# Removable key for a battery master switch

**Who and why**
- Owners of boats, lorries and building machines disconnect the battery with a key and take it out, so the vehicle can't drain its battery or be started.
- Sold with new switches and as a spare: 20,000 a year.

**The switch it must fit**
- Neck: 20 mm across, 28 mm high above the panel.
- Keyhole: 8.2 mm round, with two opposite slots 4 mm wide and 16 mm across overall.
- The key drives a cam 12 mm below the neck's rim when off and 15 mm when on. It must reach at least 2 mm beyond the keyhole on both sides. The bore is clear for 6 mm below the drive point, off and on.
- A quarter turn takes 1.5 N m. Stops, detents and return spring are in the switch.

**Use**
- Hand force at the middle of a 40 mm wide grip: 40 N at most.
- No lasting set at 3 N m.
- Gloved hands: 55 mm free between panel and grip when on.
- With the key in, its rigid part stays within 80 mm of the keyhole's axis and 100 mm of the panel.
- Mass: 70 g at most.

**Not getting lost**
- The key stays tied to an eye beside the switch: a 5 mm hole in 2 mm plate. It is fitted there by hand.
- Reach from the grip's end to the eye: 180 to 250 mm. Longer could touch battery terminals.
- The tie bears a 50 N tug without lasting set.

**Environment**
- Spray is kept out of the keyhole while the key is in. Whatever does this comes and goes with the key, in one movement.
- -30 to 70 °C, sun, salt spray, battery fumes. No red rust after 120 h of salt spray.

**Cost**
- EUR 1.50 ex works, complete. Processes and suppliers are open.

**Design reasoning**

## What the switch and the hand ask

The switch supplies bearing, stops and spring. The key has to bring torque 12 to 15 mm down a narrow neck, keep that neck dry and stay tied to the vehicle.

The normal load is 1.5 N m and the abuse load 3 N m. The tether's load is 50 N. The keyhole sets the stem: 8 mm stock leaves 0.2 mm of play before plating.

## A crank from one bar

| Option | Result at the brief's limits |
|---|---|
| Moulded nylon key | At 3 N m the 8 mm stem sees about 80 MPa in bending and torsion together; damp nylon would take a set |
| Die-cast zinc key | Strong enough, but its die must be paid for out of EUR 1.50, beside the mould for the seal |
| Steel stem with a 12 mm steel grip welded on | 62 mm of grip adds about 30 g, which breaks the 70 g limit |
| **8 mm steel bar, bent once** | Stock diameter, no joint, no tool of its own beyond bender and jig |

I choose the bent bar. An 8 mm grip is thin in the hand; the buyer must still be asked about it.

**Handle length.** The handle is 70 mm from the corner of the centre lines. The middle of the 40 mm grip is then 50 mm out, and its lever about the stem is 50 x sin 70° = 47 mm. The hand force is 1500 / 47 = 32 N. A 50 mm handle would put the hand 30 mm out, with a 28 mm lever and 53 N, which is too much.

**Bend.** With a square bend and the same stem, the grip's underside is only 51.5 mm above the panel when on. Bending by 70° tips the handle away from the panel. The lowest part of the grip then clears it by 62 mm, for 6% less lever. The centre-line radius is 12 mm, so the inside radius is one bar diameter. The outside stretches by about 4 / 12 = 33%, which is much for cold-drawn bar: if trial bends crack, the radius must grow.

**Strength.** At 3 N m the hand pushes with 64 N, 48 mm above the neck's rim. The stem sees 64 x 48 / 50 = 61 MPa in bending and 30 MPa in shear. At the pin's hole, taking the 4 mm countersink as if it went right through, shear is about 3000 / 58 = 52 MPa. Cold-drawn S355 yields at 520 MPa.

## Lugs that pass the slots

Turning the key from thicker bar would make most of it into chips. Instead a bought spring pin crosses the stem and stands out as two lugs. A slotted pin holds itself in a plain drilled hole; a solid dowel would need a reamed one.

The slots settle its length. A 12 mm pin reaches 1.9 mm beyond the keyhole, just short. A 16 mm pin fills the slots with no play. The 14 mm pin reaches 2.9 mm beyond on each side. Its 3 mm diameter leaves room in a 4 mm slot even where the free ends spring open a little.

At 3 N m, with contact 5.5 mm from the axis, each lug carries 3000 / 11 = 273 N. Over a 2 mm arm and a section modulus of 2 mm³ that is about 270 MPa; hardened spring steel yields above 1000 MPa.

The pin's axis is 4.5 mm from the tip, inside the 6 mm of clear bore. Its hole is square to the plane of the bend.

## A seal that leaves with the key

An O-ring on the stem would leave the two slots open. A lid on the switch is a second thing to handle. So a rubber cap rides on the stem and goes over the neck.

- **Grip on the stem:** the crown is 3 mm thick with a 7.1 mm hole, 11% under the stem.
- **Grip on the neck:** two ribs of 19.6 mm inside a 21 mm bore, 2% under the neck.
- **Result:** I estimate 18 N to slide the cap on the stem and 5.5 N on the neck, so it should follow the key on and off. At the worst moulded sizes this narrows to 14 and 11 N.

The cap is 32 mm long and its mouth is 7 mm past the stem's tip. With the key on, the mouth is 26.5 mm below the neck's rim, 1.5 mm off the panel. If the cap slips forward, the pin catches the crown after 16 mm.

EPDM suits sun, frost and battery fumes. It swells in oil, so this isn't a key for an oily engine bay. If the buyer has switches there, the cap needs another rubber.

## Tying it to the eye

| Tether | Verdict |
|---|---|
| Cord | Chafes at the metal eye |
| Wire rope | Needs a crimp at each end, and kinks |
| **Twisted link chain** | Bought by the metre, lies flat, takes a ring at each end |

The links must be welded. An open butt would put the whole 50 N through one side, 2 mm off the line of pull: 100 N mm on 0.17 mm³, or 590 MPa, too much for mild steel. Even welded, at 25 N a side, a link may see up to 50 N mm, or 295 MPa, near mild steel's yield. The supplier must show that it bears 50 N without stretching, or the chain must be stronger.

A 25 mm split ring joins handle and chain. Its two turns make a section of 1.6 x 2.04 mm, and over the bar's 8 mm their curve adds 0.8 mm to the 1.6 mm. That is about 3.1 mm from corner to corner, so the handle's hole is 4 mm. A 15.5 mm ring of 1.2 mm round wire goes to the eye. In 1 mm wire, where the ring has turned so that only two half turns share the pull, I estimate a slight set from 44 N, short of the 50 N tug. The 1.2 mm wire is 1.7 times as strong and sets only from about 44 x 1.7 = 75 N. The key ring, turned likewise, sees 25 x 11.7 / 0.43 = 680 MPa at 50 N, below its yield. The ring is at most 2.6 mm wide, in a link opening of 2.8 mm, and is meant to be wound on by hand.

The ring bears 1.5 mm inside the handle's end, so the reach is 21.8 + 26 x 7 + 13.1 - 1.5 = 215 mm.

## Making 20,000 a year

| Piece | Material | Process | What it asks of the shape |
|---|---|---|---|
| Key rod | Cold-drawn S355, yellow zinc | Cut, chamfer, bend, drill and countersink in a jig, tumble, plate | Stock diameter; all cutting before plating |
| Drive pin | Spring steel, zinc flake | Bought, ISO 8752 3 x 14 | Plain 3 mm hole |
| Cap | EPDM, 60 Shore A | Compression moulded | 1.75 mm skirt; parting at the flange's face; low ribs that strip off the core |
| Key ring | Spring steel, zinc | Bought | Hole close to the rod's end; must be ordered baked too |
| Chain, 26 links | Mild steel, yellow zinc | Bought, cut to length | Opening that takes both rings |
| End ring | Spring steel, zinc, baked | Bought | Bake after plating, against hydrogen cracks |

Compression moulding keeps the cap's tool simple, and four of the six kinds of piece are catalogue goods. Both choices serve the cost aim.

## Cap before pin

1. Wet the cap's hole and push the cap over the stem's tip, crown first, back until it binds on the bend. Its mouth is then 4 mm clear of where the pin will be.
2. Drive the pin until both ends stand out equally. Slide the cap forward.
3. Wind the key ring through the handle's hole and the chain's first link.
4. Wind the end ring through the last link.

## Against the brief

| Target | Verdict |
|---|---|
| Fits keyhole and slots | Met: 8 mm stem in 8.2 mm, 3 x 14 pin in 4 x 16 mm |
| 2 mm beyond keyhole | Met: 2.9 mm |
| 40 N hand force | Met: 32 N |
| 3 N m without set | Met: rod at 90 of 520 MPa, at the pin's hole, pin at 270 of over 1000 MPa |
| 55 mm under the grip | Met: 62 mm |
| Within 80 mm of axis, 100 mm of panel | Met: 67 and 86 mm |
| 70 g | Met: about 60 g, of which the rod is 44 g |
| Reach 180 to 250 mm | Met: 215 mm |
| 50 N tug without set | Not shown for the chain's links; by estimate the end ring sets from about 75 N |
| Fitted to the eye by hand | To be tested |
| Spray kept out; cap follows key | To be tested |
| -30 to 70 °C; sun; battery fumes; 120 h of salt spray | To be tested, with 8 microns of zinc on the rod; acid fumes attack zinc |
| EUR 1.50 | Not costed: quotes for all pieces, plating and assembly must be added up |

**End ring.** At 2.6 mm wide in a 2.8 mm link it turns less freely than a ring of 1 mm wire, and it is stiffer to wind on. Before release, samples must be wound on by hand and pulled at 50 N in their weakest position.

**Seal.** The ribs have only 0.4 mm of interference, so a neck moulded small loses it. The buyer must give the neck's tolerance, and the ribs be sized to it. The cap is meant to keep out spray, not standing water.

**Cap's seat.** Only friction holds the cap in place. A hard push slides it back and bares the pin. If a tight neck does the same, the stem needs a stop behind the crown, which isn't in the model yet.

design.py (build123d, millimetres) builds the pieces and their assembly, and ends with product, the parts list, where each made piece names the folder of its shop programs. Its other words: bodies: what moves as one, the first standing still; joins: how the copies of a body hold; joints: a tree, each at 0 in the pose drawn; holds_by: the pair that keeps a setting, or hand, or load; stops: copies that meet at the end of a range; order: each copy with the way it comes from, and how far; show: about six seconds of the product at work; stands: false if it is held, hung or bolted down; mounted: what a wall, door or bench holds; slack: loose by nature, but captive; part_of: the larger machine; in_place: wound, tied or threaded where it sits; yearly: how many are made in a year; spec: the ratings, loads, sizes and flows of such a product; aside: pushed off its place meanwhile.

FILE: design.py
from math import acos, asin, atan2, cos, degrees, radians, sin

from build123d import *


# Key rod; both legs are measured from the corner of their centre lines
ROD_D = 8  # turns in the switch's 8.2 keyhole
HANDLE = 70
STEM = 47  # ends inside the cap
BEND = 70
BEND_R = 12
CHAMFER = 0.8
RING_HOLE_D = 4  # takes both turns of the key ring and their curve, with play
RING_HOLE_AT = 3.5  # from the handle's end
RING_SINK_D = 5.2  # both mouths of each cross hole are countersunk
PIN_SINK_D = 4  # leads the pin in, and lets the cap's seal pass
DENT_R = 6  # the bending tool's bruise inside the bend: it has no job, and nothing cuts it
DENT_DEPTH = 0.25  # the most that is allowed; a smooth former leaves none

# Drive pin, ISO 8752: its ends pass the keyhole's slots and work the switch's cam
PIN_D = 3  # as fitted; it is 3.3 to 3.5 across before it is driven into its hole
PIN_L = 14
PIN_WALL = 0.6
PIN_TAPER = 0.6
PIN_SLOT = 0.36
PIN_AT = 4.5  # from the stem's tip

# Cap
CAP_D = 24.5
CAP_L = 32
CAP_AT = 22  # its crown, along the stem
SHOULDER_R = 3.5
FLANGE_D = 27
FLANGE_T = 0.8
FLARE_R = 1
MOUTH_D = 22
MOUTH_STEP = 0.8
BORE_D = 21
LIP_D = 19.6  # two ribs seal lightly on the switch's 20 mm neck
LIP_W = 0.8
LIPS_AT = (2, 6)  # from the mouth
CROWN_T = 3  # grips the stem three times as hard as the ribs grip the neck, so the cap goes on and off with the key
CROWN_HOLE_D = 7.1  # stretches over the stem and seals on it

# Key ring: two flat turns
RING_D = 25
RING_WIRE = 1.6
RING_TURN = 1
RING_EDGE = 0.3
RING_GAP = 0.04
RING_JOG = 36  # arc in which the wire steps from one turn to the other
RING_R = (RING_D - RING_WIRE) / 2

# Chain link: twisted chain, sold by the metre
LINK_WIRE = 1.2
LINK_L = 9.4
LINK_W = 5.2
LINK_END = 5.2  # across an end, between the corners of the wire's centre line
LINK_R = 1.9
LINK_TWIST = 105

# End ring: a split ring of round wire
COIL_D = 15.5
COIL_WIRE = 1.2  # 1 mm would take a set under the 50 N tug
COIL_PITCH = 1.4
COIL_TURNS = 1.8  # its ends lie apart, so it is nowhere more than two wires wide
COIL_R = (COIL_D - COIL_WIRE) / 2

# Places on the rod
HANDLE_END = Rot(Z=BEND - 180) * Pos(X=HANDLE)
RING_HOLE = HANDLE_END * Pos(X=-RING_HOLE_AT)
PIN_HOLE = Pos(X=STEM - PIN_AT)
CROSS_HOLES = [(RING_HOLE, RING_HOLE_D, RING_SINK_D), (PIN_HOLE, PIN_D, PIN_SINK_D)]
MOUTHS = [Rot(X=angle) * Pos(Z=ROD_D / 2) for angle in (0, 180)]
CAP_SEAT = Pos(X=CAP_AT) * Rot(Y=90)
DRAW = STEM - PIN_AT - PIN_D / 2 - CAP_AT - CROWN_T  # the stem draws back until its pin meets the crown
PUSH = 17  # and goes through until its bend binds there, with the pin clear of the mouth; force would take it further
BEND_INSIDE = BEND_R / cos(radians(BEND / 2)) - BEND_R + ROD_D / 2
DENT = Rot(Z=(BEND - 180) / 2) * Pos(X=BEND_INSIDE - DENT_DEPTH + DENT_R)

KEY = Pos(Z=3.5) * Rot(Z=-27) * Rot(Y=-19) * Rot(X=-13)
RING_SWING = 20
RING_CENTRE = (10.9, 0, 1.8)  # from the middle of its hole, in which it is cocked
JOG_AT = -128
HEADINGS = [-56, -65, -82, -52, -42, -39, -39, -39, -38, -35, -29, -23, -17, -11, 7, 22, 42, 64, 92, 112, 123, 121, 138, 137, 141, 156]
TAUT, SLACK, HOOKED = 6.7, 5.6, 4.2  # what a link adds to the chain's length
STEPS = [HOOKED] + [SLACK] * 4 + [TAUT] * 12 + [SLACK] * 8 + [HOOKED]
TIPPED = {0: (9, 45), 1: (5, 30), 24: (6, -25), 25: (10, -40)}  # rise and roll of the links next to the rings
LIE = 1.8  # height of a link that lies flat
SAG = 25  # radius at which the lifted chain leaves the floor
COIL_HEADING, COIL_DIP, COIL_ROLL = 156, 2, 10  # in line with the last link, and rolled to clear its twisted sides
COIL_HOOK = 108  # the last link hangs so many degrees along the wire
THROW = 90  # the switch's turn from on to off
FLOP = 0.9  # the key ring's swing for each degree of it


def make_key_rod():
    with BuildPart() as rod:
        with BuildLine():
            FilletPolyline((STEM, 0, 0), (0, 0, 0), HANDLE_END.position, radius=BEND_R)
        with BuildSketch(Plane.YZ.offset(STEM)):
            Circle(ROD_D / 2)
        sweep()
        chamfer(rod.faces().filter_by(GeomType.PLANE).edges(), CHAMFER)
        for place, d, sink in CROSS_HOLES:
            with Locations([place * side for side in MOUTHS]):
                CounterSinkHole(d / 2, sink / 2, ROD_D / 2, counter_sink_angle=90)
        with Locations(DENT):
            Cylinder(DENT_R, ROD_D, mode=Mode.SUBTRACT)
    return rod.part


def make_drive_pin():
    with BuildPart() as pin:
        Cylinder(PIN_D / 2, PIN_L)
        chamfer(pin.edges().filter_by(GeomType.CIRCLE), PIN_TAPER, PIN_WALL / 2)
        Hole(PIN_D / 2 - PIN_WALL)
        with Locations((0, -PIN_D / 2)):  # the slot lies in the line of the load
            Box(PIN_SLOT, PIN_D, PIN_L, mode=Mode.SUBTRACT)
    return pin.part


def make_cap():
    with BuildPart() as cap:
        with BuildSketch(Plane.XZ) as wall:
            Rectangle(CAP_D / 2, CAP_L, align=Align.MIN)
            with Locations((0, CAP_L - FLANGE_T)):
                Rectangle(FLANGE_D / 2, FLANGE_T, align=Align.MIN)
            for d, low in [(CROWN_HOLE_D, 0), (BORE_D, CROWN_T), (MOUTH_D, CAP_L - MOUTH_STEP)]:
                with Locations((0, low)):
                    Rectangle(d / 2, CAP_L, align=Align.MIN, mode=Mode.SUBTRACT)
            with Locations([(LIP_D / 2, CAP_L - depth) for depth in LIPS_AT]):
                RectangleRounded(BORE_D - LIP_D, LIP_W, LIP_W / 3, align=(Align.MIN, Align.CENTER))
            for d, z, radius in [(CAP_D, 0, SHOULDER_R), (BORE_D, CROWN_T, SHOULDER_R / 2), (CAP_D, CAP_L - FLANGE_T, FLARE_R)]:
                fillet(wall.vertices().sort_by_distance((d / 2, z))[0], radius)
        revolve(axis=Axis.Z)
    return cap.part


def ring_section(angle, side):
    with BuildSketch(Plane.XZ.rotated((0, 0, angle))) as section:
        with Locations((RING_R, side * (RING_TURN + RING_GAP) / 2)):
            RectangleRounded(RING_WIRE, RING_TURN, RING_EDGE)
    return section.sketch


def make_key_ring():
    with BuildPart() as ring:
        for side in (-1, 1):  # each turn ends two degrees short of the jog
            revolve(ring_section(RING_JOG / 2 + 1 + side, side), Axis.Z, 358 - RING_JOG)
        loft([ring_section(k * RING_JOG / 6, -sin(radians(30 * k))) for k in range(-3, 4)])
    return ring.part


def make_chain_link():
    x, side = (LINK_L - LINK_WIRE) / 2, (LINK_W - LINK_WIRE) / 2
    y, z = LINK_END / 2 * cos(radians(LINK_TWIST / 2)), LINK_END / 2 * sin(radians(LINK_TWIST / 2))
    with BuildPart() as link:
        with BuildLine() as path:
            FilletPolyline((x, y, -z), (x, -y, z), (0, -side, 0), (-x, -y, -z), (-x, y, z), (0, side, 0), radius=LINK_R, close=True)
        loop = path.wire().order_edges()
        for half in (Wire(loop[:6]), Wire(loop[6:])):
            with BuildSketch(half ^ 0):
                Circle(LINK_WIRE / 2)
            sweep(path=half)
    return link.part


def make_end_ring():
    with BuildPart() as ring:
        with BuildLine():
            path = Helix(COIL_PITCH, COIL_PITCH * COIL_TURNS, COIL_R)
        with BuildSketch(path ^ 0):
            Circle(COIL_WIRE / 2)
        sweep(is_frenet=True)
    return ring.part


def key_ring_at(turn):
    """The key ring swings over as the handle goes up."""
    return KEY * Rot(X=turn) * RING_HOLE * Rot(Z=RING_SWING + FLOP * turn) * Pos(RING_CENTRE) * Rot(X=90)


def chain_from(ring, before=None):
    """The links' places and pivots. Lifted links hang in a catenary; dragged ones trail toward where they lay before."""
    links, pivots = [], [(ring * Pos(Y=-RING_R)).position]
    for k, step in enumerate(STEPS):
        at, (rise, roll) = pivots[k], TIPPED.get(k, (0, 0))
        heading = degrees(atan2(before[k + 1].Y - at.Y, before[k + 1].X - at.X)) if before else HEADINGS[k]
        high = max(at.Z - LIE, 0)
        dip = degrees(min(asin(min(high / step, 1)), acos(SAG / (SAG + high))))
        links.append(Pos(at) * Rot(Z=heading) * Rot(Y=dip - rise) * Rot(X=roll) * Pos(X=step / 2))
        pivots.append((links[k] * Pos(X=step / 2)).position)
    return links, pivots


def turning_off():
    """Joint values, step by step, as the key is turned off and takes ring and chain along."""
    poses, pivots = [], None
    for turn in range(0, -THROW - 1, -10):
        ring = key_ring_at(turn)
        links, pivots = chain_from(ring, pivots)
        moved = [now * rest.inverse() * Rot(Z=90) for now, rest in zip([ring, *links], [KEY_RING, *LINKS])]
        poses.append({"key.turn": turn, "swing": FLOP * turn})
        for n in NUMBERS:
            angles = (moved[n - 1].inverse() * moved[n]).orientation
            poses[-1].update({f"pivot {n}.{way}": round(angle, 2) for way, angle in zip(("tilt", "lean", "turn"), angles)})
    return poses


KEY_RING = key_ring_at(0)
LINKS, PIVOTS = chain_from(KEY_RING)
END_RING = (Pos(PIVOTS[-1]) * Rot(Z=COIL_HEADING) * Rot(Y=COIL_DIP) * Rot(X=COIL_ROLL)
            * Pos(COIL_R, 0, -COIL_PITCH * (COIL_HOOK + 180) / 360) * Rot(Z=180 - COIL_HOOK))
FIXING = (END_RING * Rot(Z=COIL_HOOK + 180) * Pos(COIL_R, 0, COIL_PITCH * (COIL_HOOK + 180) / 360)).position  # opposite the chain
NUMBERS = range(1, len(LINKS) + 1)
TETHER = {"key ring": ["Key ring-1"], **{f"link {n}": [f"Chain link-{n}"] for n in NUMBERS}, "end ring": ["End ring-1"]}
POSES = turning_off()
PLATING = "brass-coloured zinc"

if __name__ == "__main__":
    link = make_chain_link()
    assembly = Compound(children=[
        KEY * make_key_rod(),  # Key rod-1
        KEY * PIN_HOLE * make_drive_pin(),  # Drive pin-1
        KEY * CAP_SEAT * make_cap(),  # Cap-1
        KEY_RING * Rot(Z=JOG_AT) * make_key_ring(),  # Key ring-1
        *[place * link for place in LINKS],  # Chain link
        END_RING * make_end_ring(),  # End ring-1
    ])

product = {
    "name": "Battery master switch key",
    "yearly": 20000,
    "part_of": "battery master switch",
    "stands": False,
    "mounted": ["Cap-1"],  # the key pushes it onto the switch's neck; the stem's real bearing is the keyhole inside that neck
    "pieces": {
        "Key rod": {"folder": "key_rod", "material": "structural steel S355", "finish": PLATING},  # cold-drawn S355J2C+C, yield 520 MPa
        "Drive pin": {"bought": "slotted spring pin ISO 8752 3 x 14, heavy duty, zinc flake coated", "material": "spring steel", "finish": "zinc steel", "grams": 0.46},
        "Cap": {"folder": "cap", "material": "rubber EPDM", "finish": "black rubber"},  # 60 Shore A
        "Key ring": {"bought": "split key ring 25, wire 1.6 x 1, hardened and zinc plated", "material": "spring steel", "finish": PLATING, "grams": 1.7},
        "Chain link": {"bought": "twisted link chain 1.2 x 7, welded, yellow zinc plated, cut to 26 links", "material": "mild steel", "finish": PLATING, "grams": 0.2},
        "End ring": {"bought": "round wire split ring 15.5 x 1.2, stress-relieved, zinc plated and baked", "material": "spring steel", "finish": PLATING, "grams": 0.7},
    },
    "bodies": {"cap": ["Cap-1"], "key": ["Key rod-1", "Drive pin-1"], **TETHER},
    "joins": [["Drive pin-1", "Key rod-1", "press"]],
    "joints": [
        # The stem stays in the cap by friction, and the cap may turn with it on the neck; the stops and detent at on and off are the switch's
        {"name": "key", "type": "turn-slide", "on": "cap", "moves": "key", "at": (KEY * CAP_SEAT).position, "axis": KEY.x_axis.direction,
         "range": {"slide": [-DRAW, PUSH]}, "holds_by": ["Cap-1", "Key rod-1"]},
        # The key ring also cocks and feeds round through its hole, and the links also slide in each other
        {"name": "swing", "type": "hinge", "on": "key", "moves": "key ring", "at": (KEY * RING_HOLE).position, "axis": KEY.z_axis.direction, "slack": True},
        *[{"name": f"pivot {k + 1}", "type": "ball", "on": on, "moves": moves, "at": PIVOTS[k], "axis": [0, 0, 1], "slack": True}
          for k, (on, moves) in enumerate(zip(TETHER, list(TETHER)[1:]))],
    ],
    "stops": [
        {"joint": "key.slide", "at": -DRAW, "between": ["Drive pin-1", "Cap-1"]},
        {"joint": "key.slide", "at": PUSH, "between": ["Key rod-1", "Cap-1"]},
    ],
    "order": [
        {"put": ["Key rod-1"]},
        {"put": ["Cap-1"], "from": KEY.x_axis.direction, "travel": STEM - CAP_AT + 1},  # wetted, over the stem's chamfered tip
        {"put": ["Drive pin-1"], "from": KEY.z_axis.direction, "travel": PIN_L, "aside": {"Cap-1": -PUSH * KEY.x_axis.direction}},  # with the cap slid back
        {"put": ["Key ring-1"], "in_place": "wound"},
        {"group": "chain", "steps": [{"put": [f"Chain link-{n}"], "in_place": "threaded"} for n in NUMBERS]},  # comes linked, as one cut length
        {"put": ["@chain"], "in_place": "wound"},  # its first link, onto the key ring
        {"put": ["End ring-1"], "in_place": "wound"},
    ],
    "show": [
        *[{"move": pose, "seconds": 0.3, "steady": True} for pose in POSES[1:]],
        {"move": POSES[-1], "seconds": 0.6},
        *[{"move": pose, "seconds": 0.3, "steady": True} for pose in POSES[-2::-1]],
    ],
    "spec": {"grams": 60, "loads": [
        {"joint": "key.turn", "newton_metres": 3},  # twice the switch's torque; the pin passes it to the switch's cam
        {"on": "End ring-1", "newtons": 50, "at": FIXING, "way": (FIXING - PIVOTS[-1]).normalized()},
    ]},
}
